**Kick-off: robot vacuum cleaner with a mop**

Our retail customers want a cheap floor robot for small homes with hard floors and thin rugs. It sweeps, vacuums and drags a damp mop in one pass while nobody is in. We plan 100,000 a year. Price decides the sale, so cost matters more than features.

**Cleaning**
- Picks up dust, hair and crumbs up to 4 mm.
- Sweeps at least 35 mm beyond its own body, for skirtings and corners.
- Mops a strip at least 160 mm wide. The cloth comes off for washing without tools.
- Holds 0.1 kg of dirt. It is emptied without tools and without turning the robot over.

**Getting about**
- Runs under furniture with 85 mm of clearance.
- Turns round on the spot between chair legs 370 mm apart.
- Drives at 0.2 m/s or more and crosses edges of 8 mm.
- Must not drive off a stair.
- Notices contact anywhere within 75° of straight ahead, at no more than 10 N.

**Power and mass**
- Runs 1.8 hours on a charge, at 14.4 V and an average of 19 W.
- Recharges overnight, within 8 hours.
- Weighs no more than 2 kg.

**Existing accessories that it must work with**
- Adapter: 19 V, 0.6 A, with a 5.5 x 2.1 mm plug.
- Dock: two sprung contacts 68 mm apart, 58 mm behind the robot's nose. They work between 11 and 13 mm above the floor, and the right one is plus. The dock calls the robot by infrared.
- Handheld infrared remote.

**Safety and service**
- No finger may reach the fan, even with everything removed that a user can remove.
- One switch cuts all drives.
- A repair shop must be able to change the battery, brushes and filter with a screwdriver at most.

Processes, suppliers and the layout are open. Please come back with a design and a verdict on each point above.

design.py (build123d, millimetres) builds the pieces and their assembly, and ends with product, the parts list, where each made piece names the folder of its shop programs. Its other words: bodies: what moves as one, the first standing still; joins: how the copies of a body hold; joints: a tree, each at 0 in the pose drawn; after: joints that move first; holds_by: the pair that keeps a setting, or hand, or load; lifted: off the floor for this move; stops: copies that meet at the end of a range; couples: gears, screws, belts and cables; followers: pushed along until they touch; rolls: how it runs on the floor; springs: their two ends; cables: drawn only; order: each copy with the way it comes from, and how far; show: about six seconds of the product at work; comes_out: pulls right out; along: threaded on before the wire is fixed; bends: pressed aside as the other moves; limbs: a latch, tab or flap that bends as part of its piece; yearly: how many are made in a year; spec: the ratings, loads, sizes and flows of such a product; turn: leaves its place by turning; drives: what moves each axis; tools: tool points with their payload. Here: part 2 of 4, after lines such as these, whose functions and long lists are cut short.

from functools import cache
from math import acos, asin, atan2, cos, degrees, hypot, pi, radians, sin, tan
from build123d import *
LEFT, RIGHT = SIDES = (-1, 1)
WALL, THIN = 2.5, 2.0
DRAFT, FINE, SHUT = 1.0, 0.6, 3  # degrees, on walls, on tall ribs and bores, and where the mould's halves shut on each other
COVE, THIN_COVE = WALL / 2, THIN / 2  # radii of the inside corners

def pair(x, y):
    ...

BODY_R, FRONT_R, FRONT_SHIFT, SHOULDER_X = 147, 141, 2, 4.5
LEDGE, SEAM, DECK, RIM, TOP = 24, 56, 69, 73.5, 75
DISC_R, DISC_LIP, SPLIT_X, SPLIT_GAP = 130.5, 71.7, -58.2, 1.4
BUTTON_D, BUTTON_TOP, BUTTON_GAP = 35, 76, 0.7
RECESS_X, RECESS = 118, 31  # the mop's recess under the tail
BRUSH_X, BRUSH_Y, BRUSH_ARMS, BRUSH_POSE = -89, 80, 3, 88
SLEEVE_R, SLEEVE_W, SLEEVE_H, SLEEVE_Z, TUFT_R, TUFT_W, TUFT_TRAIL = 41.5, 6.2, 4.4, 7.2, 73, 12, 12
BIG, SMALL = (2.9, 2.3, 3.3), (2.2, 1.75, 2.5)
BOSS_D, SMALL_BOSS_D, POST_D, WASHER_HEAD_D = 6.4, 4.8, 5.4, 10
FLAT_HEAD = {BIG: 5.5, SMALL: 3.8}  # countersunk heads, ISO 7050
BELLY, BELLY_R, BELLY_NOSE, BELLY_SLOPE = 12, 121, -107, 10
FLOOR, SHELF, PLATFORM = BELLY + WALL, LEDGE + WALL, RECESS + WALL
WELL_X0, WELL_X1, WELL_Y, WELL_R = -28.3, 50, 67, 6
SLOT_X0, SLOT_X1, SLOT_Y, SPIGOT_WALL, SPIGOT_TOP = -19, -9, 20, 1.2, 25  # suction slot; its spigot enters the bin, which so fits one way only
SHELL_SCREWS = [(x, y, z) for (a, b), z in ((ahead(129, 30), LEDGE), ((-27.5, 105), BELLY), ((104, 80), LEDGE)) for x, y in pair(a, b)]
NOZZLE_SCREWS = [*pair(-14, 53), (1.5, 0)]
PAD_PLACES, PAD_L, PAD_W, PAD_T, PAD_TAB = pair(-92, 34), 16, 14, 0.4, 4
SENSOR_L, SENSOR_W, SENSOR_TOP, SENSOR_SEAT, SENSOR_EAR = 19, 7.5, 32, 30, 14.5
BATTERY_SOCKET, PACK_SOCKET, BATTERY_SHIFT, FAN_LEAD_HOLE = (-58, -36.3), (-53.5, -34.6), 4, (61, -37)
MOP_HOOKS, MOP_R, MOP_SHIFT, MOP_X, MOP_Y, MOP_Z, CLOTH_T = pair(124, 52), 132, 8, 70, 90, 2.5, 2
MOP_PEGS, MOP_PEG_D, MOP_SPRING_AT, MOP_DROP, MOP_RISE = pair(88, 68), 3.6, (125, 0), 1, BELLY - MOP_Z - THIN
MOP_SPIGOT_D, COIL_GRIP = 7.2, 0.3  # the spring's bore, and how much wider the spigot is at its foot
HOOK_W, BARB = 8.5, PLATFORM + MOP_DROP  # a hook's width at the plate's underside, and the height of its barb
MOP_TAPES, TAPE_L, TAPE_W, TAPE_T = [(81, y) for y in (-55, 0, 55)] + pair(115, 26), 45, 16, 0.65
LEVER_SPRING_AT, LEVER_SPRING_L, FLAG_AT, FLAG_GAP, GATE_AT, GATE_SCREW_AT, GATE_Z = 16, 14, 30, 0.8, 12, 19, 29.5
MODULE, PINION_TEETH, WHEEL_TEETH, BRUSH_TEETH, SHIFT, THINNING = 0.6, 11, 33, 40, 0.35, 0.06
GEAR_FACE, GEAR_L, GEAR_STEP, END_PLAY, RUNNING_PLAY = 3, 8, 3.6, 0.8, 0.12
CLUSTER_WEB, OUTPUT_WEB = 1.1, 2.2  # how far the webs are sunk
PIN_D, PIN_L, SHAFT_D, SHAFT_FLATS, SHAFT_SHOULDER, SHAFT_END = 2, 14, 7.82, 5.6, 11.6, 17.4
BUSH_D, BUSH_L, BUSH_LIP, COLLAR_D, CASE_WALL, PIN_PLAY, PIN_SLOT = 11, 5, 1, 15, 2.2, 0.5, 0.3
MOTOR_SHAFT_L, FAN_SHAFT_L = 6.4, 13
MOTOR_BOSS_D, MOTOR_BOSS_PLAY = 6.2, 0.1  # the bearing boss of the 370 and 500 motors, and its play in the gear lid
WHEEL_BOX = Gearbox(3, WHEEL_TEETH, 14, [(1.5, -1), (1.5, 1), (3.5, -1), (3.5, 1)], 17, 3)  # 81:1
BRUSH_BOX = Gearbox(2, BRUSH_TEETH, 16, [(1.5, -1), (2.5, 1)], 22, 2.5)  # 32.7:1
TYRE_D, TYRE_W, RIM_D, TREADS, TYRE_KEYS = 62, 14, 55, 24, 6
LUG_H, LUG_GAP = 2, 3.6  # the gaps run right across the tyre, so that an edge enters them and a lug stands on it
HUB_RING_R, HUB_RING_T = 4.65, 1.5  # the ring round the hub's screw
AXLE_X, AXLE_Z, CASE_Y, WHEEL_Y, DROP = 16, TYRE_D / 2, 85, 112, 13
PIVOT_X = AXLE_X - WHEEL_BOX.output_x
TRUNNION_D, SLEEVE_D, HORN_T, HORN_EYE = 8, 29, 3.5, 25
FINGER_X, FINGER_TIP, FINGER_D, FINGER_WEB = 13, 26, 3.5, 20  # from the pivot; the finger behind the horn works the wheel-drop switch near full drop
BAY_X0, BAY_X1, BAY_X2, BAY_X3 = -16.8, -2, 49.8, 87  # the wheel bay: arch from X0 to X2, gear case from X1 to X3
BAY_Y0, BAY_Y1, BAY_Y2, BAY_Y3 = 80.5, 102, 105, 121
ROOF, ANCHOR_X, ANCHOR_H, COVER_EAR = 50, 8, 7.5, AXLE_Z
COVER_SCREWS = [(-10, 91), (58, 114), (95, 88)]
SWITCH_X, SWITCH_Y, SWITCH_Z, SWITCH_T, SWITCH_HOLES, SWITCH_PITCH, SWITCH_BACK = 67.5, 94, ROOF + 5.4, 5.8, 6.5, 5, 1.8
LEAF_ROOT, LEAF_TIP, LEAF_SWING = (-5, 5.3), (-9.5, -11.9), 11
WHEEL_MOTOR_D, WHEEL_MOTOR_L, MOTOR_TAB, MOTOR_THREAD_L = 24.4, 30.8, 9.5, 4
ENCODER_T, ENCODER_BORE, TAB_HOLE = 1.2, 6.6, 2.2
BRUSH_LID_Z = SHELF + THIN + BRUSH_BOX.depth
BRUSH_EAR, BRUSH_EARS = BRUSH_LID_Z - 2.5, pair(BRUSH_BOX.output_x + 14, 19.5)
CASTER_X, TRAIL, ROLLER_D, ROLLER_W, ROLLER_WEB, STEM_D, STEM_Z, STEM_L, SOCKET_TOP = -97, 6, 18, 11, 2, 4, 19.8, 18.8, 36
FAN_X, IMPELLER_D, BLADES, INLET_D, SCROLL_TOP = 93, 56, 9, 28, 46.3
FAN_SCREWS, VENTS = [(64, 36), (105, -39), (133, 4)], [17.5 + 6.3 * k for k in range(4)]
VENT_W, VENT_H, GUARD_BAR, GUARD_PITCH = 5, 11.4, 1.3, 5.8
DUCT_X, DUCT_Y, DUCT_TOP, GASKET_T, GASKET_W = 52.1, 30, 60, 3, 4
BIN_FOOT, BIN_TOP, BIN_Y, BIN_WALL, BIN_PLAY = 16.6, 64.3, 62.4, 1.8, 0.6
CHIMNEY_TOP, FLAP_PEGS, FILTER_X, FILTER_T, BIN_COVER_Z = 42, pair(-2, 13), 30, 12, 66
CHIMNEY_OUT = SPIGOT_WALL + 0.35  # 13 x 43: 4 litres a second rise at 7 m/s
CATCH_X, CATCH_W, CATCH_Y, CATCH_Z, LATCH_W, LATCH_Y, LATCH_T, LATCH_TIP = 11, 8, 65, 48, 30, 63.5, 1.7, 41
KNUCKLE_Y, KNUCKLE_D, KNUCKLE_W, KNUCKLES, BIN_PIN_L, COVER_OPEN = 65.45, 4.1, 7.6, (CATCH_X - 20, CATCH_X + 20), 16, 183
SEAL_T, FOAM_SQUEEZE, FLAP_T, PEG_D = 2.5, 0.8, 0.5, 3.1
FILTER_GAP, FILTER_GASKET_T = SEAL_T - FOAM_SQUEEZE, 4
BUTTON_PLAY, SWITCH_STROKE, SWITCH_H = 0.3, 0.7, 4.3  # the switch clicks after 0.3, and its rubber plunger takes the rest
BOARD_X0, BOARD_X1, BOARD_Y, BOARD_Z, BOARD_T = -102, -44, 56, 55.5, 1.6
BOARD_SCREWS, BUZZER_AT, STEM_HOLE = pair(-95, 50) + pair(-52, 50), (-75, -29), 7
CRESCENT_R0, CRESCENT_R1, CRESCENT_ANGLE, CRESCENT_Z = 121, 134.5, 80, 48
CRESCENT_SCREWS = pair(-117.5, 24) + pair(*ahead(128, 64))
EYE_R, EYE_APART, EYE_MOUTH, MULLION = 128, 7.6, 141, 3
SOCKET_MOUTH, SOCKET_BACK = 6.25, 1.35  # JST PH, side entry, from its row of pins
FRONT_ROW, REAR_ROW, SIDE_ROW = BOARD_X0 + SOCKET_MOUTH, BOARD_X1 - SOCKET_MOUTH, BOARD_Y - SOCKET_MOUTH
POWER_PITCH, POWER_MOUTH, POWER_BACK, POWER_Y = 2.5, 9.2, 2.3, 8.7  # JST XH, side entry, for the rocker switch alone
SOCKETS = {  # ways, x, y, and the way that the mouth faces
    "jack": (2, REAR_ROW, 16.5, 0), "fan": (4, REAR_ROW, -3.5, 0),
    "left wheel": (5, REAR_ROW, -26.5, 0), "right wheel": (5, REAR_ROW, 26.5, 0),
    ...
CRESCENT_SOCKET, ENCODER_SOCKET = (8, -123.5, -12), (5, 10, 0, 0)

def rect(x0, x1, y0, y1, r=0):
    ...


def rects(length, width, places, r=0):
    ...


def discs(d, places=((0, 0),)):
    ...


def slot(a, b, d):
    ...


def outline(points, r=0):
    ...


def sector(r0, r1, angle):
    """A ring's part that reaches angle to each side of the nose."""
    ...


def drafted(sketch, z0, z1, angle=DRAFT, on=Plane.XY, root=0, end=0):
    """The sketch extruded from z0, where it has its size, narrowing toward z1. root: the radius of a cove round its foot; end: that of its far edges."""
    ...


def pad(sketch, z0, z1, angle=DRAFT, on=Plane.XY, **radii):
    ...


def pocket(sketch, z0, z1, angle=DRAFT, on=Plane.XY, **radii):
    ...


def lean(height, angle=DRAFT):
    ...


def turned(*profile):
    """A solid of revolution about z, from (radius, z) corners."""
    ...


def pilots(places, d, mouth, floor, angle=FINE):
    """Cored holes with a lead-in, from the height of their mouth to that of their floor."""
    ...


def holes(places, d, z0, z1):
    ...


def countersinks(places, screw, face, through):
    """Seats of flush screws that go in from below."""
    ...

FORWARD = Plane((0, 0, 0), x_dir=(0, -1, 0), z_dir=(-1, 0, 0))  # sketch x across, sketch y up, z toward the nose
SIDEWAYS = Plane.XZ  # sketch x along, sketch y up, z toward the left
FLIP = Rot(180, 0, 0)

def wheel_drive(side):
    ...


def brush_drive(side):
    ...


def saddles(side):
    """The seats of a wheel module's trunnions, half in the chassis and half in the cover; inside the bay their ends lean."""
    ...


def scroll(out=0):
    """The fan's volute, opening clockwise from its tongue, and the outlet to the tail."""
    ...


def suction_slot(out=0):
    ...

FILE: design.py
# ---------------------------------------------------------------- gearboxes

def gear_outline(teeth, shift):
    """Involute teeth of 20 degrees, the first one on +x."""
    pitch = MODULE * teeth / 2
    base, tip, root = pitch * cos(radians(20)), pitch + MODULE * (1 + shift), pitch - MODULE * (1.25 - shift)
    involute = lambda r: tan(acos(base / r)) - acos(base / r)
    half = lambda r: (MODULE * (pi / 2 + 2 * shift * tan(radians(20))) - THINNING) / (2 * pitch) + involute(pitch) - involute(max(r, base))
    low = max(base, root + 0.1)
    edges = []
    for k in range(teeth):
        at = lambda r, way, k=k: (r * cos(2 * pi * k / teeth + way * half(r)), r * sin(2 * pi * k / teeth + way * half(r)))
        for way in (-1, 1):
            edges += [Edge.make_line(at(root, way), at(low, way)), Edge.make_three_point_arc(at(low, way), at((low + tip) / 2, way), at(tip, way))]
        edges += [Edge.make_line(at(tip, -1), at(tip, 1)), Edge.make_line(at(root, 1), at(root, -1, k + 1))]
    return Sketch([Face(Wire(edges))])


def make_pinion():
    """Pressed on until its vented cap meets the shaft's end."""
    face, floor = GEAR_FACE + 0.8, MOTOR_SHAFT_L - THIN - (END_PLAY - 0.4)
    with BuildPart() as p:
        pad(gear_outline(PINION_TEETH, SHIFT), 0, face, 0)
        pad(discs(4.6), face, floor + 1)
        pilots([(0, 0)], PIN_D - 0.05, 0, floor, 0)
        holes([(0, 0)], 1, floor, floor + 1)
    return p.part


@cache
def make_cluster_gear():
    with BuildPart() as p:
        pad(gear_outline(WHEEL_TEETH, -SHIFT), 0, GEAR_FACE, 0)
        pad(gear_outline(PINION_TEETH, SHIFT), GEAR_FACE, GEAR_L, 0)
        pocket(discs(14.6) - discs(5.6), 0, CLUSTER_WEB, 5)
        pilots([(0, 0)], PIN_D + RUNNING_PLAY, 0, GEAR_L, 0)
    return p.part


def shaft_end(play=0):
    return discs(SHAFT_D + play) & rect(-9, 9, -(SHAFT_FLATS + play) / 2, (SHAFT_FLATS + play) / 2)


def make_output_gear(teeth):
    """A gear with its shaft: it runs on a pin at one end and in the bush at the other, and drives by two flats."""
    face = GEAR_L - GEAR_STEP
    with BuildPart() as p:
        pad(gear_outline(teeth, -SHIFT), 0, face, 0)
        pocket(discs(MODULE * teeth - 5.4) - discs(6.4), 0, OUTPUT_WEB, 3)
        pad(discs(10), face, face + END_PLAY - 0.2, 0)
        pad(discs(SHAFT_D), face, SHAFT_SHOULDER, 0)
        pad(shaft_end(), SHAFT_SHOULDER, SHAFT_END, FINE)
        chamfer(p.faces().sort_by(Axis.Z)[-1].edges(), 0.3)
        pilots([(0, 0)], PIN_D + RUNNING_PLAY, 0, 5.9, 0)
        pilots([(0, 0)], BIG[1], SHAFT_END, 7)  # the hub's screw carries no torque, and the thread that it forms locks it
    return p.part


def make_wheel_gear():
    return make_output_gear(WHEEL_BOX.teeth)


def make_brush_gear():
    return make_output_gear(BRUSH_BOX.teeth)


def case_outline(box, inset=0):
    return slot((0, 0), (box.output_x, 0), 2 * (box.radius - inset))


def gear_case(box):
    """An open tub with a rebate for its lid, a boss under each cluster gear, and the collar of the bush, which stops on a lip."""
    out = (box.output_x, 0)
    with BuildPart() as p:
        pad(case_outline(box), 0, box.depth + THIN)
        pad(discs(COLLAR_D, [out]), box.depth + THIN, box.depth + BUSH_L + BUSH_LIP)
        pad(discs(5, [(box.pins[-1][0], 0)]), box.depth + THIN, box.pins[-1][1] + PIN_L + 1.2)
        pocket(case_outline(box, CASE_WALL), 0, box.depth, end=THIN_COVE)
        pocket(case_outline(box, 1.1), 0, 1.3, 0)
        pad(discs(SMALL_BOSS_D, box.screws), box.depth, 0, FINE)
        pilots(box.screws, SMALL[1], 0, 6)
        pocket(discs(2.4, box.screws), box.depth + THIN, 7.5)
        for (x, z), (_, pin) in zip(box.clusters, box.pins):
            pad(discs(5, [(x, 0)]), box.depth, z + GEAR_L + 0.2, FINE)
            pilots([(x, 0)], PIN_D - 0.03, z + GEAR_L + 0.2, pin + PIN_L, 0)
        pilots([out], BUSH_D - 0.06, box.depth, box.depth + BUSH_L, 0)
        pocket(discs(BUSH_D + 0.03, [out]), box.depth, box.depth + BUSH_L / 2)  # leads the bush in
        holes([out], SHAFT_D + 0.6, box.depth + BUSH_L, box.depth + BUSH_L + BUSH_LIP)
    return p.part


def gear_lid(box):
    """The motor's plate, with a lip in the case's rebate and a boss over each gear."""
    with BuildPart() as p:
        pad(case_outline(box), 0, -THIN, 0)
        pad(case_outline(box, 1.2) - case_outline(box, CASE_WALL) - discs(SMALL_BOSS_D + 0.6, box.screws), 0, 1.1, 0)
        for (x, z), (_, pin) in zip(box.clusters, box.pins):
            pad(discs(5, [(x, 0)]), 0, z - 0.2)
            if (x, z) == box.clusters[-1]:  # the pin that carries most locates the lid; the others lie in slots along the train
                pilots([(x, 0)], PIN_D + 0.06, z - 0.2, pin - PIN_PLAY, 0)
            else:
                ends = (x - PIN_SLOT / 2, 0), (x + PIN_SLOT / 2, 0)
                pocket(slot(*ends, PIN_D + 0.06), z - 0.2, pin - PIN_PLAY, 0)
                pocket(slot(*ends, PIN_D + 0.66), z - 0.2, z - 0.5, 45)
        pad(discs(5, [(box.output_x, 0)]), 0, box.output_z - 0.2)
        pad(rects(1.4, 14, [(box.output_x, 0)]), 0, box.output_z - 1.5, FINE)
        pilots([(box.output_x, 0)], PIN_D - 0.03, box.output_z - 0.2, box.output_pin_z, 0)
        pilots([(0, 0)], MOTOR_BOSS_D + MOTOR_BOSS_PLAY, -THIN, 0, 0)  # centres the motor by its boss, and so sets the first mesh
        holes(box.motor_screws, box.motor_thread + 0.3, -THIN, 0)
        holes(box.screws, SMALL[2], -THIN, 0)
    return p.part


def make_wheel_gear_case():
    floor, end = WHEEL_BOX.depth + THIN, BAY_Y2 - CASE_Y + 4.5
    with BuildPart() as p:
        add(gear_case(WHEEL_BOX))
        pad(discs(TRUNNION_D + 4), floor, BAY_Y2 - CASE_Y - 0.2, 0)
        pad(discs(TRUNNION_D + 0.1), floor, end, FINE)
        chamfer(p.faces().sort_by(Axis.Z)[-1].edges(), 0.4)
        pocket(discs(TRUNNION_D - 3.6), WHEEL_BOX.depth, end - 1.8)
    return p.part


def horn_outline(up):
    """The horn and the switch's finger, with a web between them that fills the cover's slot."""
    with BuildSketch() as s:
        add(slot((0, 0), (0, up * HORN_EYE), 8) + slot((FINGER_X, 0), (FINGER_X, up * FINGER_TIP), FINGER_D) + rect(0, FINGER_X, 0, up * FINGER_WEB))
        fillet(s.vertices().filter_by(lambda v: abs(v.Y - up * FINGER_WEB) < 1e-3), HORN_T / 2)
        Circle(SLEEVE_D / 2, mode=Mode.SUBTRACT)
    return s.sketch


def make_wheel_gear_lid(side):
    """Carries the motor in a sleeve that is the inner trunnion, and the horn for the spring, the stop and the wheel-drop switch."""
    up, collar = -side, BAY_Y0 - CASE_Y + 0.2
    with BuildPart() as p:
        pad(discs(SLEEVE_D + 3), 0, collar)
        pocket(case_outline(WHEEL_BOX), 0, -THIN, 0)
        add(gear_lid(WHEEL_BOX))
        pad(discs(SLEEVE_D + 0.1), collar, collar - 4.7, FINE)
        pocket(discs(WHEEL_MOTOR_D + 0.45), collar - 4.7, -THIN, FINE, end=THIN_COVE)
        pad(horn_outline(up) - discs(3, [(0, up * HORN_EYE)]), 0, -HORN_T, FINE)
    return p.part


def make_left_gear_lid():
    return make_wheel_gear_lid(LEFT)


def make_right_gear_lid():
    return make_wheel_gear_lid(RIGHT)


def make_brush_gear_case():
    ear = BRUSH_LID_Z - BRUSH_EAR
    with BuildPart() as p:
        add(gear_case(BRUSH_BOX))
        pad(slot(*BRUSH_EARS, 7) - case_outline(BRUSH_BOX, 0.6), 0, ear, 0)
        holes(BRUSH_EARS, BIG[2], 0, ear)
    return p.part


def make_brush_gear_lid():
    return gear_lid(BRUSH_BOX)


# ---------------------------------------------------------------- wheels

HUB_FACE = WHEEL_Y - TYRE_W / 2 - CASE_Y - WHEEL_BOX.output_z  # the wheel's inner face, from the output gear's


def tyre_keys(out=0):
    with BuildSketch() as s, PolarLocations(RIM_D / 2, TYRE_KEYS):
        Rectangle(2 + 2 * out, 2 + 2 * out)
    return s.sketch


def make_wheel_hub():
    far = HUB_FACE + TYRE_W
    with BuildPart() as p:
        pad(discs(RIM_D + 0.3) + tyre_keys(0.1), HUB_FACE, far, FINE)
        pocket(discs(RIM_D - 3.4), HUB_FACE, SHAFT_END, end=THIN_COVE)
        pocket(discs(RIM_D - 3.6), far, SHAFT_END + THIN, end=THIN_COVE)
        pad(discs(12), SHAFT_END, SHAFT_SHOULDER + 0.2, root=THIN_COVE)
        pocket(shaft_end(0.15), SHAFT_SHOULDER + 0.2, SHAFT_END, FINE)
        with BuildSketch() as spokes:
            Circle(HUB_RING_R + HUB_RING_T / 2)
            with PolarLocations(RIM_D / 4, TYRE_KEYS):
                Rectangle(RIM_D / 2 - 2, 1.4)
            Circle(HUB_RING_R - HUB_RING_T / 2, mode=Mode.SUBTRACT)
        pad(spokes.sketch, SHAFT_END + THIN, far)
        holes([(0, 0)], BIG[2], SHAFT_END, SHAFT_END + THIN)
    return p.part


def make_tyre():
    far, bore = HUB_FACE + TYRE_W, RIM_D / 2 - 0.45  # it is stretched on
    with BuildPart() as p:
        add(turned((bore, HUB_FACE), (TYRE_D / 2 - 0.8, HUB_FACE), (TYRE_D / 2, HUB_FACE + 0.8), (TYRE_D / 2, far - 0.8), (TYRE_D / 2 - 0.8, far), (bore, far)))
        pocket(tyre_keys(0.1), HUB_FACE, far, 0)
        with BuildSketch() as tread, PolarLocations(TYRE_D / 2, TREADS, 180 / TREADS):  # clear of the keys
            Rectangle(2 * LUG_H, LUG_GAP)
        pocket(tread.sketch, HUB_FACE, far, 0)
    return p.part


def wheel_hood(side, out):
    """The wheel cover's outside, or with out = 0 the room in it."""
    arch = discs(BAY_X2 - BAY_X0 + 1.7 * out, [((BAY_X0 + BAY_X2) / 2, AXLE_Z)])
    with BuildPart() as p:
        pad(rect(BAY_X0 - 9, BAY_X2 + 9, side * (BAY_Y1 - out), side * (BAY_Y3 + out)), AXLE_Z, DECK)
        add(drafted(arch, -150, 150, 0, SIDEWAYS), mode=Mode.INTERSECT)
        fillet([e for e in p.edges() if (e @ 0.5).Z > AXLE_Z + 1 and e.geom_type != GeomType.LINE], THIN_COVE + out / 2)
        pad(rect(BAY_X1 - out, BAY_X3 + out, side * (BAY_Y0 - out), side * (BAY_Y2 + out), 2), AXLE_Z, ROOF - THIN + out, end=THIN_COVE * (not out))
    return p.part


def anchor_slice(side, profile):
    """A profile along the spring, from the anchor's middle and the roof, between the anchor's tapering sides."""
    along = drafted(outline([(ANCHOR_X + x, ROOF + z) for x, z in profile]), -150, 150, 0, SIDEWAYS)
    return along & drafted(rects(20, 3.6, [(ANCHOR_X, side * (CASE_Y - HORN_T / 2))]), ROOF - THIN - THIN_COVE, DECK, SHUT)


def under_anchor(side):
    """The room from the anchor's barb down through the roof."""
    foot = -THIN - THIN_COVE
    return anchor_slice(side, [(-2, foot), (-2, 0), (-1.9, ANCHOR_H), (-4, ANCHOR_H), (-4 - lean(ANCHOR_H - foot, SHUT), foot)])


def switch_screws(side):
    return [(SWITCH_X, side * SWITCH_Y + way * SWITCH_HOLES / 2) for way in (-1, 1)]


def make_wheel_cover(side):
    """Caps the trunnions, stops the arm both ways, and carries the spring's anchor and the wheel-drop switch."""
    y = side * (CASE_Y - HORN_T / 2)
    screws = [(x, side * v) for x, v in COVER_SCREWS]
    swing = 4 / cos(radians(DROP)) + (ROOF - AXLE_Z) * tan(radians(DROP))
    with BuildPart() as p:
        add(wheel_hood(side, THIN))
        for (x, v), toward in zip(screws, ((BAY_X1, screws[0][1]), (screws[1][0], side * BAY_Y2), (BAY_X3, screws[2][1]))):
            pad(slot((x, v), toward, 8.6), COVER_EAR, COVER_EAR + 3, 0)
        add(wheel_hood(side, 0), mode=Mode.SUBTRACT)
        pocket(discs(BOSS_D + 0.3, screws), COVER_EAR, COVER_EAR + 0.8, 0)
        holes(screws, BIG[2], COVER_EAR, COVER_EAR + 3)
        add(saddles(side), mode=Mode.SUBTRACT)
        pocket(rect(PIVOT_X - swing - 0.03, PIVOT_X + FINGER_X + FINGER_D / 2 + 0.5, y - 2.2, y + 2.2), ROOF, ROOF - THIN - THIN_COVE, 0)
        pad(rects(10, 1.6, [(AXLE_X, side * (CASE_Y + 1.2))]), ROOF - THIN, AXLE_Z + WHEEL_BOX.radius + 0.02, 0)
        add(anchor_slice(side, [(-2, 0), (2, 0), (1.9, ANCHOR_H + 2), (-4, ANCHOR_H + 2), (-4, ANCHOR_H), (-1.9, ANCHOR_H)]))
        pad(rect(BAY_X1, PIVOT_X, side * (CASE_Y + 2.5), side * (CASE_Y + 4.1)), ROOF, ROOF + 4.5, FINE, root=THIN_COVE)  # ribs over and under the roof, against the spring's pull
        pad(rect(ANCHOR_X - 1.6, ANCHOR_X + 1, side * (BAY_Y0 - 1), side * (CASE_Y + 3)), ROOF, ROOF + 2.8, FINE)
        pad(rect(ANCHOR_X - 1.6, ANCHOR_X + 0.4, side * (BAY_Y0 - 1), side * (BAY_Y1 - 1)) + rect(ANCHOR_X, BAY_X2, y - 0.9, y + 0.9), ROOF - THIN, ROOF - THIN - 2.6, FINE)
        add(under_anchor(side), mode=Mode.SUBTRACT)
        pad(discs(SMALL_BOSS_D, switch_screws(side)), ROOF, SWITCH_Z)
        pad(rects(1.2, SWITCH_HOLES, [(SWITCH_X - SWITCH_BACK - 0.65, side * SWITCH_Y)]), ROOF, SWITCH_Z + 1.5, FINE)  # a fence for the switch's back
        pilots(switch_screws(side), SMALL[1], SWITCH_Z, ROOF - THIN)
        pad(rects(4, 1.6, [(x, side * (BAY_Y0 - 0.5)) for x in (0.5, 78)]), ROOF, DECK - WALL - 0.7, FINE)  # keep the harness off spring and horn
    return p.part


def make_left_wheel_cover():
    return make_wheel_cover(LEFT)


def make_right_wheel_cover():
    return make_wheel_cover(RIGHT)


# ---------------------------------------------------------------- side brushes

BRUSH_GEAR_Z = BRUSH_LID_Z - BRUSH_BOX.output_z
TUFT_ROOT, ROOT_W, ROOT_H = 28, 4.2, 2.2


def make_tuft(side):
    """A bundle of nylon bristles along x that fans out, trails and droops to the floor."""
    start, strands, steps = SLEEVE_R + 3, 9, (0.15, 0.4, 0.7, 1)
    along = lambda t, v: (start + (TUFT_R - start) * t, v * (ROOT_W + (TUFT_W - ROOT_W) * t) - side * TUFT_TRAIL * t ** 1.4)
    fan = [(TUFT_ROOT, -ROOT_W / 2), along(0, -0.5)]
    for k in range(strands):
        low, high = k / strands - 0.5, (k + 1) / strands - 0.5
        fan += [along(t, low + 0.015 * t * (k > 0)) for t in steps[k > 0:]]
        fan += [along(t, high - 0.015 * t * (k < strands - 1)) for t in steps[::-1]]
    fan += [along(0, 0.5), (TUFT_ROOT, ROOT_W / 2)]
    top, foot, mid = SLEEVE_Z + ROOT_H / 2, SLEEVE_Z - ROOT_H / 2, start + 10
    droop = [(TUFT_ROOT, foot), (start, foot), (mid, foot - 3.4), (TUFT_R, 0), (TUFT_R, 0.9), (mid, SLEEVE_Z - 3.4), (TUFT_R, 1.3), (TUFT_R, 2.2), (mid, top - 3.4), (start, top), (TUFT_ROOT, top)]
    with BuildPart() as p:
        pad(outline(fan), 0, top, 0)
        add(drafted(outline(droop), -20, 20, 0, SIDEWAYS), mode=Mode.INTERSECT)
    return p.part


def make_brush_hub():
    """Three sleeves moulded over the tufts."""
    floor, top = BRUSH_GEAR_Z - SHAFT_END, BRUSH_GEAR_Z - SHAFT_SHOULDER - 0.2
    with BuildPart() as p:
        with BuildSketch() as star:
            Circle(11)
            with PolarLocations(SLEEVE_R / 2, BRUSH_ARMS):
                Rectangle(SLEEVE_R, SLEEVE_W)
        for way in (-1, 1):
            pad(star.sketch, SLEEVE_Z, SLEEVE_Z + way * SLEEVE_H / 2, 3)
        pad(discs(13), SLEEVE_Z, top)
        pocket(shaft_end(0.15), top, floor, FINE)
        pocket(discs(7), SLEEVE_Z - SLEEVE_H / 2, floor - THIN)
        holes([(0, 0)], BIG[2], floor - THIN, floor)
        with PolarLocations(0, BRUSH_ARMS):
            pocket(rect(TUFT_ROOT, SLEEVE_R + 1, -ROOT_W / 2, ROOT_W / 2), SLEEVE_Z - ROOT_H / 2, SLEEVE_Z + ROOT_H / 2, 0)
    return p.part


# ---------------------------------------------------------------- caster

def make_caster_fork():
    """The axle lies below the belly, so that it can be pushed out to change the roller."""
    axle, cheek, thrust = ROLLER_D / 2, ROLLER_W / 2 + 0.45, ROLLER_W / 2 + 0.32
    with BuildPart() as cheeks:
        pad(rects(16, 2.6, pair(3, cheek + 1.3)), STEM_Z, 0, FINE)
        side = outline([(-4, STEM_Z), (TRAIL + 4, STEM_Z), (TRAIL + 3.4, axle), (TRAIL - 3, axle - 1.6)]) + discs(6.8, [(TRAIL, axle)])
        add(drafted(side, -10, 10, 0, SIDEWAYS), mode=Mode.INTERSECT)
    with BuildPart() as p:
        pad(rect(-6, TRAIL + 5, -cheek - 2.6, cheek + 2.6, 1), STEM_Z, STEM_Z + 2.4, 0)
        pad(discs(8.6), STEM_Z, LEDGE - 0.02, DRAFT)
        add(cheeks.part)
        for side in SIDES:  # low thrust bosses keep the roller's gates off the cheeks, which spring over them out of the mould
            pad(discs(6, [(TRAIL, axle)]), side * (thrust + 0.4), side * thrust, 60, SIDEWAYS)
        pilots([(0, 0)], STEM_D - 0.06, STEM_Z, LEDGE, 0)
        pocket(discs(PIN_D - 0.04, [(TRAIL, axle)]), -10, 10, 0, SIDEWAYS)
    return p.part


def make_caster_roller():
    r, half = ROLLER_D / 2, ROLLER_W / 2
    with BuildPart() as p:
        with BuildSketch(Plane.XZ):
            with BuildLine():
                ThreePointArc((r - 1.5, -half), (r, 0), (r - 1.5, half))
                Polyline((r - 1.5, half), (0, half), (0, -half), (r - 1.5, -half))
            make_face()
        revolve(axis=Axis.Z)
        for way in (-1, 1):
            pocket(discs(12) - discs(5.4), way * half, way * ROLLER_WEB / 2, 2)
        pilots([(0, 0)], PIN_D + 0.15, half, -half, 0)
    return p.part


STEM_HEAD_D, STEM_HEAD_H, GROOVE_D, CLIP_T = 7, 1.5, 3.2, 0.6
GROOVE_Z, GROOVE_W = SOCKET_TOP + 0.2 - STEM_Z, CLIP_T + 0.05


def make_caster_stem():
    r, head = STEM_D / 2, STEM_HEAD_D / 2
    with BuildPart() as p:
        add(turned((0, -STEM_HEAD_H), (head - 0.3, -STEM_HEAD_H), (head, 0.3 - STEM_HEAD_H), (head, 0), (r + 0.2, 0), (r, 0.2), (r, STEM_L - 0.4), (r - 0.4, STEM_L), (0, STEM_L)))
        pocket(discs(STEM_D + 1) - discs(GROOVE_D), GROOVE_Z, GROOVE_Z + GROOVE_W, 0)  # for an E-clip DIN 6799 3.2
    return p.part


# ---------------------------------------------------------------- air path: nozzle, bin and fan

MOUTH_L, MOUTH_W, NOZZLE_T, NOZZLE_X0, NOZZLE_X1 = 90, 15, 2.2, -28.3, 7
LIP_FOOT, LIP_T, BLADE_FOOT, SCRAPER_T, SCRAPER_SQUEEZE = 5, 1.1, 0.5, 1.2, 0.2


def mouth(out=0):
    return rects(MOUTH_W + 2 * out, MOUTH_L + 2 * out, [((SLOT_X0 + SLOT_X1) / 2, 0)], max(out - 1, 0))


def make_nozzle():
    """A flat frame with a ramp all round, which clamps the scraper's flange to the belly."""
    foot = BELLY - NOZZLE_T
    with BuildPart() as p:
        pad(rect(NOZZLE_X0, NOZZLE_X1, -NOZZLE_SCREWS[1][1] - 5.5, NOZZLE_SCREWS[1][1] + 5.5, 5), BELLY, foot, 35)
        pocket(mouth(4.2), BELLY, BELLY - SCRAPER_T + SCRAPER_SQUEEZE, 0)
        pocket(mouth(1.8), BELLY, foot, 0)
        countersinks(NOZZLE_SCREWS, SMALL, foot, BELLY)
    return p.part


def make_scraper():
    x, under = (SLOT_X0 + SLOT_X1) / 2, BELLY - SCRAPER_T
    front, back = x - MOUTH_W / 2, x + MOUTH_W / 2
    with BuildPart() as p:
        pad(mouth(4) - mouth(), under, BELLY, 0)
        pad(rect(front - LIP_T, front, -MOUTH_L / 2, MOUTH_L / 2) + rects(MOUTH_W - 3, LIP_T, pair(x, (MOUTH_L + LIP_T) / 2)), under, LIP_FOOT, FINE)
        pad(rect(back, back + 1.5, -MOUTH_L / 2, MOUTH_L / 2), under, BLADE_FOOT)
    return p.part


def make_inlet_gasket():
    """Soft open-cell foam, 4 kPa at its squeeze."""
    with BuildPart() as p:
        pad(suction_slot(CHIMNEY_OUT + 3) - suction_slot(CHIMNEY_OUT - 0.2), 0, GASKET_T, 0)
    return p.part


def bin_outline(z, inset=0):
    out = (z - BIN_FOOT) * tan(radians(DRAFT)) - inset
    return rect(WELL_X0 + BIN_PLAY - out, WELL_X1 - BIN_PLAY + out, -BIN_Y - out, BIN_Y + out, WELL_R + out)


def bin_half_width(z):
    return BIN_Y + (z - BIN_FOOT) * tan(radians(DRAFT))


def duct_mouth(out=0):
    return rect(-DUCT_Y - out, DUCT_Y + out, SCROLL_TOP + THIN - out, DUCT_TOP + out, 1 + out)

def bin_window():
    return drafted(duct_mouth(-0.5), -WELL_X1 - 1, 2.5 - WELL_X1, DRAFT, FORWARD)


def knuckle(d):
    """The section of the cover's hinge, as seen from the nose."""
    return discs(d, [(-KNUCKLE_Y, BIN_TOP)])


def make_bin(staked=True):
    """Dirt comes up the chimney and stays ahead of the filter; clean air leaves by the window in the rear wall."""
    floor = BIN_FOOT + BIN_WALL
    with BuildPart() as p:
        pad(bin_outline(BIN_TOP), BIN_TOP, BIN_FOOT)
        chamfer(p.edges().group_by(Axis.Z)[0], 0.8)
        pad(rect(CATCH_X - CATCH_W / 2, CATCH_X + CATCH_W / 2, -CATCH_Y, 0), BIN_TOP, CATCH_Z)
        for x in KNUCKLES:
            for way in (-1, 1):
                ends = -x + way * (KNUCKLE_W / 2 + 0.2), -x + way * BIN_PIN_L / 2
                pad(knuckle(KNUCKLE_D) + rect(-KNUCKLE_Y, -BIN_Y, BIN_TOP - KNUCKLE_D / 2, BIN_TOP), *ends, 0, FORWARD)
                pocket(knuckle(PIN_D - 0.03), *ends, 0, FORWARD)
        pocket(bin_outline(BIN_TOP, BIN_WALL), BIN_TOP, floor, end=BIN_WALL / 2)
        pad(suction_slot(CHIMNEY_OUT + 1.7), floor, CHIMNEY_TOP, root=BIN_WALL / 2)
        for x, y in FLAP_PEGS:
            pad(rect(SLOT_X1 + CHIMNEY_OUT + 0.5, x + 3, y - 1.8, y + 1.8), floor, CHIMNEY_TOP, FINE)
            fillet([e for e in p.edges(Select.NEW) if e.center().Z < CHIMNEY_TOP - 1], BIN_WALL / 2)
        pad(discs(PEG_D, FLAP_PEGS), CHIMNEY_TOP, CHIMNEY_TOP + FLAP_T + (0 if staked else 2.25), 0)
        if staked:
            pad(discs(1.5 * PEG_D, FLAP_PEGS), CHIMNEY_TOP + FLAP_T, CHIMNEY_TOP + FLAP_T + 1, 0)
        pocket(suction_slot(CHIMNEY_OUT), BIN_FOOT, CHIMNEY_TOP)
        guides = rects(2, 8, pair(FILTER_X - 1.2, BIN_Y - 2.4) + pair(FILTER_X + FILTER_T + 1.2, BIN_Y - 2.4))
        add(drafted(guides, floor, BIN_TOP - 1, FINE) & drafted(bin_outline(BIN_TOP, 0.8), BIN_TOP, BIN_FOOT))
        fillet(p.edges(Select.NEW), 0.8)
        add(bin_window(), mode=Mode.SUBTRACT)
    return p.part


def latch_face(out=0):
    """The latch's inner face, or a line beside it, from the cover down to the flared finger tab."""
    return [(LATCH_Y + out, BIN_COVER_Z), (LATCH_Y + 0.25 + out, CATCH_Z - 2.5), (LATCH_Y + 2 + out, LATCH_TIP)]


def latch_taper():
    """What lies between the latch's edges."""
    width = rects(LATCH_W, 200, [(CATCH_X, 0)])
    return drafted(width, BIN_COVER_Z, LATCH_TIP, SHUT) + drafted(width, BIN_COVER_Z, BIN_COVER_Z + THIN, 0)


def latch_window():
    return drafted(rects(CATCH_W + 0.6, 6, [(CATCH_X, -LATCH_Y - 3.1)]), CATCH_Z - 0.05, BIN_COVER_Z + THIN, -SHUT)


def make_bin_cover():
    """Hinged at one end; at the other a strap with a finger tab latches under the bin's rib. Two finger wells lift the bin out."""
    top, wells = BIN_COVER_Z + THIN, pair(CATCH_X, 17)
    with BuildPart() as p:
        pad(bin_outline(BIN_TOP), BIN_COVER_Z, top, 0)
        rib = bin_outline(BIN_TOP, BIN_WALL + 1.7) & rect(-40, FILTER_X - 3, -70, 70)
        pad(rib - (bin_outline(BIN_TOP, BIN_WALL + 3) & rect(-40, FILTER_X - 4.3, -70, 70)), BIN_COVER_Z, BIN_COVER_Z - 3, 0)
        pad(rects(27.6, 19.6, wells, 6), BIN_COVER_Z, top - 11.8, 3, root=THIN_COVE, end=THIN_COVE + BIN_WALL)
        pocket(rects(24, 16, wells, 4.2), top, top - 10, 3, end=THIN_COVE)
        strap = outline([(BIN_Y, top), (BIN_Y, BIN_COVER_Z), *latch_face(), *latch_face(LATCH_T)[::-1], (LATCH_Y + LATCH_T - 0.05, top)])
        add(drafted(strap, -50, 50, 0, FORWARD) & latch_taper())
        add(latch_window(), mode=Mode.SUBTRACT)
        heel = knuckle(KNUCKLE_D) + rect(-KNUCKLE_Y - KNUCKLE_D / 2, -KNUCKLE_Y + KNUCKLE_D / 2, BIN_TOP, top) + rect(-KNUCKLE_Y, -BIN_Y, BIN_COVER_Z, top)
        add(drafted(heel - knuckle(PIN_D + 0.15), -50, 50, 0, FORWARD) & drafted(rects(KNUCKLE_W, 200, [(x, 0) for x in KNUCKLES]), top, BIN_TOP - KNUCKLE_D, FINE))
    return p.part


def make_bin_seal():
    """Runs round the bin's rim and across the top of the filter."""
    with BuildPart() as p:
        inner = bin_outline(BIN_TOP, 3.3) - rects(5, 200, [(FILTER_X + FILTER_T / 2, 0)])
        pad(bin_outline(BIN_TOP) - inner, 0, SEAL_T, 0)
    return p.part


def make_inlet_flap():
    with BuildPart() as p:
        pad(rect(SLOT_X0 - CHIMNEY_OUT - 1.5, FLAP_PEGS[0][0] + 4.6, -SLOT_Y - CHIMNEY_OUT - 1.5, SLOT_Y + CHIMNEY_OUT + 1.5, 2) - discs(PEG_D + 0.1, FLAP_PEGS), CHIMNEY_TOP, CHIMNEY_TOP + FLAP_T, 0)
    return p.part


def filter_outline(inset=0, r=1):
    foot = BIN_FOOT + BIN_WALL + FILTER_GAP
    half = lambda z: bin_half_width(z) - BIN_WALL - FILTER_GAP - inset
    return outline([(-half(foot), foot + inset), (half(foot), foot + inset), (half(BIN_TOP), BIN_TOP - inset), (-half(BIN_TOP), BIN_TOP - inset)], r)


FRAME_WALL, PREFILTER_T, FILTER_MIDDLE = 1.6, 3, (BIN_FOOT + BIN_WALL + FILTER_GAP + BIN_TOP) / 2


def make_filter_frame():
    """A tray with a grid toward the dirt, changed with its foam and paper as one cassette; z runs from the grid to the open back."""
    with BuildPart() as p:
        pad(filter_outline(), FILTER_T, 0, FINE)
        pocket(filter_outline(FRAME_WALL), FILTER_T, FRAME_WALL, FINE)
        pocket(rects(20, 18, [(22.5 * i, FILTER_MIDDLE + 10.2 * j) for i in range(-2, 3) for j in (-1, 1)], 1.5), 0, FRAME_WALL, 0)
        # two fins to pull it by; turned round, they land on the bin's rim
        pad(rects(1.8, 18, [(way * 1.5 * 22.5, FILTER_MIDDLE + 11) for way in (-1, 1)]), 0, -12)
    return p.part


def make_filter_gasket():
    """Seals the frame's sides and foot, and meets the bin's seal at the top."""
    with BuildPart() as p:
        pad((filter_outline(-SEAL_T, BIN_WALL / 2 + FOAM_SQUEEZE) - filter_outline()) & rect(-70, 70, 0, BIN_TOP - FOAM_SQUEEZE), 0, FILTER_GASKET_T, 0)
    return p.part


def make_prefilter():
    with BuildPart() as p:
        pad(filter_outline(FRAME_WALL + 0.1), 0, PREFILTER_T, 0)
    return p.part


def make_pleated_filter():
    """Pleated paper in a card rim."""
    depth, pleats, half = FILTER_T - FRAME_WALL - PREFILTER_T - 0.4, 20, BIN_Y
    zigzag = [(half * (k / pleats - 1), 0.3 + (depth - 1.4) * (k % 2)) for k in range(2 * pleats + 1)]
    with BuildPart() as p:
        pad(outline(zigzag + [(x, z + 0.8) for x, z in zigzag[::-1]]), 0, -80, 0, SIDEWAYS)
        add(drafted(filter_outline(FRAME_WALL + 0.3), 0, depth, 0), mode=Mode.INTERSECT)
        pad(filter_outline(FRAME_WALL + 0.08) - filter_outline(FRAME_WALL + 0.7), 0, depth, 0)
    return p.part


def duct(out=0):
    """The passage from the bin's window to the fan's inlet; it narrows away from its mouth."""
    floor, end, mouth = SCROLL_TOP + THIN, FAN_X + INLET_D / 2 + 2, DUCT_X + out / 2 - 0.1
    with BuildPart() as p:
        pad(outline([(DUCT_X - 1, -DUCT_Y - out), (FAN_X, -18 - out), (FAN_X, 18 + out), (DUCT_X - 1, DUCT_Y + out)]) + (discs(2 * (17.6 + out), [(FAN_X, 0)])), floor, DUCT_TOP + out, 2,
            root=THIN_COVE if out else 0)
        slope = outline([(mouth, floor + 0.05 - out), (end + 9, floor + 0.9 - 1.5 * out), (end + 9, DUCT_TOP + out - 1.3), (mouth, DUCT_TOP + out - 0.05)])
        add(drafted(slope, -50, 50, 0, SIDEWAYS), mode=Mode.INTERSECT)
        if not out:
            fillet([e for e in p.edges() if (e @ 0.5).X > mouth + 1 and abs((e % 0.5).Z) < 0.5], THIN_COVE)
    return p.part


def make_fan_cover():
    top, lip = SCROLL_TOP + THIN, GASKET_W + 0.5
    with BuildPart() as p:
        plate = scroll(THIN) + Sketch([slot(at, (FAN_X, 0), 8) for at in FAN_SCREWS]) + rect(DUCT_X, FAN_X - 20, -DUCT_Y - THIN - THIN_COVE, DUCT_Y + THIN + THIN_COVE)
        pad(plate & discs(2 * (BODY_R - WALL - 0.5)), SCROLL_TOP, top, 0)
        add(duct(THIN))
        flange = rect(DUCT_X, DUCT_X + THIN, -DUCT_Y - lip, DUCT_Y + lip)
        pad(flange, SCROLL_TOP, DUCT_TOP + lip, FINE)
        pad(flange, SCROLL_TOP, top - lip, 0)
        add(duct(), mode=Mode.SUBTRACT)
        guard = rects(INLET_D + 2, GUARD_BAR, [(FAN_X, GUARD_PITCH * (k - 1.5)) for k in range(4)])  # keeps fingers from the impeller when the bin is out
        pocket(discs(INLET_D, [(FAN_X, 0)]) - guard, SCROLL_TOP, top + 1, 2)
        holes(FAN_SCREWS, BIG[2], SCROLL_TOP, top)
    return p.part


def make_outlet_gasket():
    with BuildPart() as p:
        pad(duct_mouth(GASKET_W) - duct_mouth(), 0, GASKET_T, 0)
    return p.part


IMPELLER_Z = PLATFORM + 3.2


def make_impeller():
    """Backward-curved blades on a disc; it turns clockwise. It is pressed on until its vented cap meets the shaft's end."""
    r, high, floor = IMPELLER_D / 2, SCROLL_TOP - IMPELLER_Z - 0.8, RECESS + FAN_SHAFT_L - IMPELLER_Z
    polar = lambda radius, angle: (radius * cos(radians(angle)), radius * sin(radians(angle)))
    with BuildPart() as p:
        pad(discs(IMPELLER_D), 0, 1.5, 0)
        with BuildSketch() as blades, PolarLocations(0, BLADES):
            SlotArc(Edge.make_three_point_arc(polar(11, 0), polar(19.5, 28), polar(r - 0.9, 50)), 1.4)
        pad(blades.sketch, 1.5, high)
        add(turned((0, -2), (2.8, -2), (3, 0), (5, 1.5), (2.9, 4), (2.6, floor + 1.2), (0, floor + 1.2)))
        pilots([(0, 0)], PIN_D - 0.05, -2, floor, 0)
        holes([(0, 0)], 1, floor, floor + 1.2)
    return p.part


# ---------------------------------------------------------------- mop, sensors, contacts and boards

def mop_outline():
    return discs(2 * MOP_R, [(MOP_SHIFT, 0)]) & rect(MOP_X, 200, -MOP_Y, MOP_Y, 6)


def hook_slice(side, profile):
    """A profile across a hook, from the middle of its slot outward, between the hook's tapering edges."""
    x, y = MOP_HOOKS[side == RIGHT]
    across = drafted(outline([(-y - side * u, z) for u, z in profile]), HOOK_W - x, -HOOK_W - x, 0, FORWARD)
    return across & drafted(rects(HOOK_W, 160, [(x, 0)]), MOP_Z, BARB + 5, SHUT)


def under_barb(side):
    """The room from a hook's barb down through the plate."""
    return hook_slice(side, [(1.8, MOP_Z), (1.8, MOP_Z + THIN), (2.1, BARB), (3.3, BARB), (3.3 + lean(BARB - MOP_Z, SHUT), MOP_Z)])


def make_mop_carrier():
    """Hangs by two hooks under the tail, and floats up and down on them and on two pegs, so that it takes no weight off the wheels."""
    plate = MOP_Z + THIN
    with BuildPart() as p:
        pad(mop_outline(), plate, MOP_Z, 35)
        pocket(rects(TAPE_W + 0.6, TAPE_L + 0.6, MOP_TAPES), MOP_Z, CLOTH_T + 2 * TAPE_T, 0)
        pad((discs(2 * MOP_R - 3, [(MOP_SHIFT, 0)]) - discs(2 * MOP_R - 6.4, [(MOP_SHIFT, 0)])) & rect(100, 200, -42, 42), plate, plate + 6, root=THIN_COVE)
        pad(discs(MOP_PEG_D + 0.2, MOP_PEGS), plate, FLOOR + MOP_DROP + 1.5)  # pegs take the drag, so that the hooks stay latched
        pad(discs(MOP_SPIGOT_D, [MOP_SPRING_AT]) - discs(4.2, [MOP_SPRING_AT]), plate, plate + 10)
        pad(discs(MOP_SPIGOT_D + COIL_GRIP, [MOP_SPRING_AT]) - discs(6, [MOP_SPRING_AT]), plate, plate + 1.5, 8)  # the spring's first coil is sprung over this cone
        for side in SIDES:
            add(hook_slice(side, [(-1, plate), (1.8, plate), (2.1, BARB), (3.3, BARB), (3.3, BARB + 0.7), (1.2, BARB + 4), (-0.5, BARB + 4)]))
            add(under_barb(side), mode=Mode.SUBTRACT)
    return p.part


def make_mop_cloth():
    """Microfibre, which peels off the hook tape for washing. Its overlocked edge is drawn plain"""
    with BuildPart() as p:
        pad(mop_outline(), 0, CLOTH_T, 0)
    return p.part


def make_tape():
    with BuildPart() as p:
        pad(rects(TAPE_W, TAPE_L, [(0, 0)]), 0, TAPE_T, 0)
    return p.part


def make_eye_holder():
    """Two black tubes over an infrared pair, pushed onto the crescent's edge; z is the radius, y the height."""
    top, back, half = CRESCENT_Z + BOARD_T, EYE_R - 1.5, EYE_APART - 0.5
    with BuildPart() as p:
        pad(rect(-half - 1.4, half + 1.4, CRESCENT_Z - 1.5, top + 5.6), EYE_MOUTH, back, FINE)
        pocket(rect(-half, half, CRESCENT_Z - 0.15, top + 4.3) - rect(-0.55, 0.55, 0, TOP), back, EYE_MOUTH, FINE)
        pocket(rect(-9, 9, CRESCENT_Z, top), back, CRESCENT_R1, 0)
        pocket(rect(-9, 9, CRESCENT_Z - 2, top), back, EYE_R + 2, 0)  # clears the soldered legs
    return p.part


def sensor_outline(out):
    return rects(SENSOR_L + 2 * out, SENSOR_W + 2 * out, [(0, 0)], 1.5 + out)


def make_sensor_housing():
    """Two black tubes, open to the floor, so that the emitter can't shine straight into the receiver."""
    with BuildPart() as p:
        pad(sensor_outline(-0.12), SHELF, LEDGE + 0.2, 0)
        pad(sensor_outline(1.5), SENSOR_TOP, SHELF)
        pad(slot((0, 0), (SENSOR_EAR, 0), 6) - discs(SMALL[2], [(SENSOR_EAR, 0)]), SENSOR_TOP, SENSOR_SEAT, 0)
        pocket(sensor_outline(0.45), SENSOR_TOP, SENSOR_SEAT, 0)
        pocket(sensor_outline(-1.1) - rect(-0.6, 0.6, -9, 9), SENSOR_SEAT, LEDGE)
    return p.part


PAD_FOLD = 2.6  # each tab is folded down on the chassis' floor


def pad_section(folded):
    """Half of the charging pad's section, from its middle outward."""
    end, t = PAD_L / 2, PAD_T
    ring = lambda x, z, x0, x1, z0, z1: (discs(4 * t, [(x, z)]) - discs(2 * t, [(x, z)])) & rect(x0, x1, z0, z1)
    s = rect(0, end - 2 * t, -t, 0) + ring(end - 2 * t, t, end - 2 * t, end, -t, t)
    if not folded:
        return s + rect(end - t, end, t, WALL - t + 1.5 * t * pi / 2 + PAD_FOLD)
    s += rect(end - t, end, t, WALL - t) + ring(end + t, WALL - t, end - t, end + t, WALL - t, WALL + t)
    return s + rect(end + t, end + t + PAD_FOLD, WALL, WALL + t)


def make_charging_pad(folded=True):
    with BuildPart() as p:
        pad(pad_section(folded), -PAD_TAB / 2, PAD_TAB / 2, 0, SIDEWAYS)
        mirror(about=Plane.YZ)
        pad(rects(PAD_L - 3, PAD_W, [(0, 0)], 2), -PAD_T, 0, 0)
    return p.part


def board(sketch, thickness):
    with BuildPart() as p:
        pad(sketch, 0, thickness, 0)
    return p.part


def make_main_board():
    return board(rect(BOARD_X0, BOARD_X1, -BOARD_Y, BOARD_Y, 3) - discs(3.2, BOARD_SCREWS) - discs(STEM_HOLE, [(SPLIT_X, 0)]), BOARD_T)


def make_sensor_board():
    posts = [at[:2] for at in SHELL_SCREWS[:2]]
    s = sector(CRESCENT_R0, CRESCENT_R1, CRESCENT_ANGLE) + (discs(28, posts) & discs(2 * CRESCENT_R0 + 2)) + discs(10, CRESCENT_SCREWS[:2])
    for x, y in posts:
        s -= slot((x, y), (2 * x, 2 * y), 11.4)
    return board(s - discs(3.2, CRESCENT_SCREWS), BOARD_T)


def make_drop_board():
    return board(sensor_outline(0.3), 1)


def make_encoder_board():
    return board(discs(WHEEL_MOTOR_D + 1.6) + rect(0, ENCODER_SOCKET[1] + SOCKET_MOUTH + 0.8, -9, 9, 1) - discs(ENCODER_BORE) - discs(TAB_HOLE, pair(0, MOTOR_TAB)), ENCODER_T)


# ---------------------------------------------------------------- springs and bought parts

# The wheel spring is 40.4 long inside its hooks, and 61.3 from the back of the post to the horn's eye: 10.2 N, and 1.2 N of initial tension, give 5.4 N at the wheel.
# It is drawn, and both lengths are given, without the 6.5 that the hooks reach round post and horn
HOOK_FREE, HOOK_SPAN, HOOK_REACH = 40.4, (PIVOT_X - 1.5) - (ANCHOR_X - 2), 6.5
WHEEL_SPRING = dict(wire=0.8, outer=7, active_coils=36, free_length=HOOK_FREE - HOOK_REACH, fitted_length=HOOK_SPAN - HOOK_REACH, ends="hooks")
MOP_SPRING = dict(wire=0.5, outer=8.2, active_coils=14, free_length=32, fitted_length=RECESS - MOP_Z - THIN, ends="closed")
LEVER_SPRING = dict(wire=0.45, outer=5.4, active_coils=8, free_length=20, fitted_length=LEVER_SPRING_L, ends="closed")
BUTTON_SPRING = dict(wire=0.6, outer=11.4, active_coils=2, free_length=8, fitted_length=BUTTON_TOP - THIN - DECK, ends="closed")


def tube(outer, inner, length):
    with BuildPart() as p:
        Cylinder(outer / 2, length, align=(Align.CENTER, Align.CENTER, Align.MIN))
        holes([(0, 0)], inner, 0, length)
    return p.part


def make_spring(sizes):
    return tube(sizes["outer"], sizes["outer"] - 2 * sizes["wire"], sizes["fitted_length"])


def make_wheel_spring():
    return make_spring(WHEEL_SPRING)


def make_lever_spring():
    return make_spring(LEVER_SPRING)


def make_button_spring():
    return make_spring(BUTTON_SPRING)


def make_mop_spring():
    return make_spring(MOP_SPRING)


def make_flat_screw(screw, length):
    """Countersunk; the top of its head lies on z = 0."""
    r, head = screw[0] / 2, FLAT_HEAD[screw] / 2
    with BuildPart() as p:
        add(turned((0, 0), (head, 0), (head, -0.2), (r, r - head - 0.2), (r, r - length), (r / 3, -length), (0, -length)))
        pocket(rects(head, 0.24 * head, [(0, 0)]) + rects(0.24 * head, head, [(0, 0)]), 0, -0.45 * head, 0)
    return p.part


def make_screw(d, length, head, high, point, washer=0):
    r, tip = d / 2, d / 10 if point > d / 2 else d / 2 - point
    rim = [(washer / 2, 0), (washer / 2, 0.7), (head / 2, 0.7)] if washer else [(head / 2, 0)]
    with BuildPart() as p:
        add(turned((0, -length), (tip, -length), (r, point - length), (r, 0), *rim, (head / 2, 0.55 * high), (0.32 * head, high), (0, high)))
        pocket(rects(0.5 * head, 0.12 * head, [(0, 0)]) + rects(0.12 * head, 0.5 * head, [(0, 0)]), high, 0.5 * high, 0)
    return p.part


def make_pin(length):
    return turned((0, 0), (0.8, 0), (1, 0.2), (1, length - 0.2), (0.8, length), (0, length))


def make_magnet():
    return turned((0, 0), (2.85, 0), (3, 0.2), (3, 2.8), (2.85, 3), (0, 3))


def make_clip():
    with BuildPart() as p:
        pad(discs(7) - discs(GROOVE_D) - outline([(0, -1.35), (0, 1.35), (2, 1.35), (4, 2), (4, -2), (2, -1.35)]), 0, CLIP_T, 0)
    return p.part


def make_motor(d, length, screws, thread, tabs=True):
    """A can motor's fixed part: its face lies on z = 0, the can below."""
    boss = MOTOR_BOSS_D / 2
    with BuildPart() as p:
        add(turned((1.03, 1.5), (boss, 1.5), (boss, 0), (d / 2 - 0.8, 0), (d / 2, -0.8), (d / 2, -length), (boss, -length), (boss, -length - 1.5), (1.03, -length - 1.5)))
        holes(screws, thread, 0, -MOTOR_THREAD_L)
        if tabs:
            pad(rects(0.5, 2, [(-MOTOR_TAB, 0), (MOTOR_TAB, 0)]), -length, -length - 2.5, 0)
    return p.part


def make_shaft(z0, z1):
    return turned((0, z0), (1, z0), (1, z1 - 0.2), (0.8, z1), (0, z1))


def make_jack():
    return turned((0, -13), (3.25, -13), (3.25, -8), (4, -8), (4, 0), (5, 0), (5, 2), (2.8, 2), (2.8, -7), (1, -7), (1, 0), (0, 0))


def make_jack_nut():
    with BuildPart() as p:
        with BuildSketch():
            RegularPolygon(6.5, 6, major_radius=False, rotation=30)
            Circle(4, mode=Mode.SUBTRACT)
        extrude(amount=4)
    return p.part


def make_rocker():
    with BuildPart() as p:
        pad(rects(21, 15, [(0, 0)]), 0, 2, 0)
        pad(rects(19, 12.7, [(0, 0)]), 0, -11, 0)
        pad(rects(0.8, 4.8, [(-3.5, 0), (3.5, 0)]), -11, -17.1, 0)
        pad(outline([(-8.3, 2), (8.3, 2), (8.3, 5.1), (0, 3.1), (-8.3, 3.1)]), -5, 5, 0, SIDEWAYS)
    return p.part


def make_battery():
    """Four 18650 cells in a sleeve, with the protection board on one end."""
    cell = 18.7
    with BuildPart() as p:
        pad(rect(-cell + 2, cell - 2, 2, 2 * cell - 2, 7.3) + discs(cell + 0.1, [(i * cell / 2, cell * j) for i in (-1, 1) for j in (0.5, 1.5)]), -33, 33, 0, SIDEWAYS)
        pad(rect(-16, 16, 2, 2 * cell - 2, 2), 33, 37, 0, SIDEWAYS)
    return p.part


def make_light_gate():
    """Its beam crosses the gap 6.7 above the foot."""
    with BuildPart() as p:
        pad(rect(-6.2, 6.2, -3, 3) + slot((0, 0), (0, GATE_SCREW_AT - GATE_AT), 6) - discs(SMALL[2], [(0, GATE_SCREW_AT - GATE_AT)]), 0, 2, 0)
        pad(rects(3.6, 6, [(-4.4, 0), (4.4, 0)]), 2, 9, 0)
    return p.part


def make_drop_switch():
    """A subminiature switch lying on its side. Its terminals, from the leaf's root on: common, normally open, normally closed."""
    with BuildPart() as p:
        pad(rect(LEAF_ROOT[0], SWITCH_BACK, -6.4, 6.4) - discs(2.3, pair(0, SWITCH_HOLES / 2)), -SWITCH_T / 2, SWITCH_T / 2, 0)
        pad(rects(3.5, 0.5, [(3.25, k * SWITCH_PITCH) for k in (-1, 0, 1)]), -0.5, 0.5, 0)
    return p.part


def make_switch_leaf():
    """It stands free between horn and finger while the wheel follows the floor."""
    (x, y), (tip_x, tip_y) = LEAF_ROOT, LEAF_TIP
    with BuildPart() as p:
        pad(outline([(x, y + 0.2), (x - 0.7, y + 0.2), LEAF_TIP, (tip_x + 0.3, tip_y), (x - 0.4, y - 0.1), (x, y - 0.1)]), -1.5, 1.5, 0)
    return p.part


def make_tact_switch():
    with BuildPart() as p:
        pad(rects(6, 6, [(0, 0)], 0.4), 0, 3.4, 0)
        holes([(0, 0)], 3.6, 1.6, 3.4)
    return p.part


def make_plunger():
    return turned((0, 2.4), (1.75, 2.4), (1.75, SWITCH_H), (0, SWITCH_H))


def plug_section(ways, out=0):
    return rect(-ways - 0.35 - out, ways + 0.35 + out, 0.6 - out, 4.1 + out) + rect(-0.8 - out, 0.8 + out, 4, 4.8)


def make_socket(ways, back=-SOCKET_BACK):
    """JST PH socket, 2.0 mm pitch, with the slot for its plug's key; the mouth faces +x. Its legs are left off"""
    with BuildPart() as p:
        pad(rect(back, SOCKET_MOUTH, -ways - 0.95, ways + 0.95), 0, 4.8, 0)
        pocket(plug_section(ways), -1.2, -SOCKET_MOUTH, 0, FORWARD)
    return p.part


PLUG_END, UPRIGHT_BACK, INLINE_BACK = 8, 0.25, -3


def make_plug(ways):
    with BuildPart() as p:
        pad(plug_section(ways, 0.015), -1.2, -SOCKET_MOUTH - 0.2, 0, FORWARD)
        pad(rect(SOCKET_MOUTH + 0.2, PLUG_END, -ways - 0.9, ways + 0.9), 0.3, 4.6, 0)
    return p.part


def power_section(out=0):
    return rect(-2.85 - out, 2.85 + out, 0.8 - out, 4.9 + out) + rects(1 + 2 * out, 1.3, [(-2, 5.45), (2, 5.45)])


def make_power_socket():
    """JST XH socket, two ways at 2.5 mm pitch, with the slots for its plug's keys; its mouth lies as a PH socket's does. Its legs are left off"""
    with BuildPart() as p:
        pad(rect(SOCKET_MOUTH - POWER_MOUTH - POWER_BACK, SOCKET_MOUTH, -3.7, 3.7), 0, 6.1, 0)
        pocket(power_section(), 5.2 - SOCKET_MOUTH, -SOCKET_MOUTH, 0, FORWARD)
    return p.part


def make_power_plug():
    with BuildPart() as p:
        pad(power_section(0.015), 5.2 - SOCKET_MOUTH, -SOCKET_MOUTH - 0.2, 0, FORWARD)
        pad(rect(SOCKET_MOUTH + 0.2, PLUG_END, -3.65, 3.65), 0.5, 5.2, 0)
    return p.part


# ---------------------------------------------------------------- where the copies lie

def socket_place(ways, x, y, facing, thickness=BOARD_T):
    return Pos(x, y, thickness) * Rot(0, 0, facing)


def encoder_place(side):
    return wheel_drive(side) * Pos(0, 0, -THIN - WHEEL_MOTOR_L) * Rot(0, 0, -90 * side) * FLIP


def switch_place(side):
    return Pos(SWITCH_X, side * SWITCH_Y, SWITCH_Z + SWITCH_T / 2) * Rot(90 - 90 * side, 180, 0)


def brush_place(side):
    return Pos(BRUSH_X, side * BRUSH_Y) * Rot(0, 0, side * BRUSH_POSE)


DRIVES = [(wheel_drive(s), WHEEL_BOX) for s in SIDES] + [(brush_drive(s), BRUSH_BOX) for s in SIDES]
WHEEL_DRIVES, BRUSH_DRIVES = DRIVES[:2], DRIVES[2:]
OUTPUTS = [place * Pos(box.output_x, 0, box.output_z) for place, box in DRIVES]
PLUGS = {name: (row[0], Pos(0, 0, BOARD_Z) * socket_place(*row)) for name, row in SOCKETS.items()}
PLUGS["crescent end"] = (CRESCENT_SOCKET[0], Plane((CRESCENT_SOCKET[1] - 2.4, CRESCENT_SOCKET[2], CRESCENT_Z + BOARD_T - UPRIGHT_BACK), x_dir=(0, 0, 1), z_dir=(1, 0, 0)).location)
PLUGS["left encoder"], PLUGS["right encoder"] = ((ENCODER_SOCKET[0], encoder_place(s) * socket_place(*ENCODER_SOCKET, ENCODER_T)) for s in SIDES)
PLUGS["battery"] = (3, Plane((BATTERY_SOCKET[0], BATTERY_SOCKET[1] + 2.4, BOARD_Z + UPRIGHT_BACK), x_dir=(0, 0, -1), z_dir=(0, -1, 0)).location)
PLUGS["pack"] = (3, Plane((*PACK_SOCKET, BELLY + 3.95), x_dir=(1, 0, 0), z_dir=(0, -1, 0)).location)  # lies just behind the door, and comes out with the pack
PLUGS["rocker"] = ("XH", Pos(0, 0, BOARD_Z) * socket_place(2, REAR_ROW, POWER_Y, 0))
OWN_SOCKETS = {"rocker": "Power socket-1", "battery": "Battery socket-1", "pack": "Pack socket-1", "crescent end": "Crescent socket-1", "left encoder": "Encoder socket-1", "right encoder": "Encoder socket-2"}
FILTER_PLACE = Pos(FILTER_X, 0) * Rot(90, 90, 0)
GASKET_PLACE = Pos(DUCT_X, 0) * FORWARD.location


def plugs(ways, among=PLUGS):
    return [PLUGS[name][1] for name in among if PLUGS[name][0] == ways]


if __name__ == "__main__":
    big_screw, long_screw, small_screw = make_screw(2.9, 9.5, 5.5, 2.4, 2.3), make_screw(2.2, 9.5, 4.2, 1.8, 1.8), make_screw(2.2, 6.5, 4.2, 1.8, 1.8)
    washer_screw, switch_screw = make_screw(2.9, 9.5, 5.5, 2.4, 2.3, WASHER_HEAD_D), make_screw(2.2, 13, 4.2, 1.8, 1.8)
    fan_screw, m3, m25 = make_screw(3, 6, 5.6, 2.4, 0.35), make_screw(3, 5, 5.6, 2.4, 0.35), make_screw(2.5, 5, 5, 2.1, 0.3)
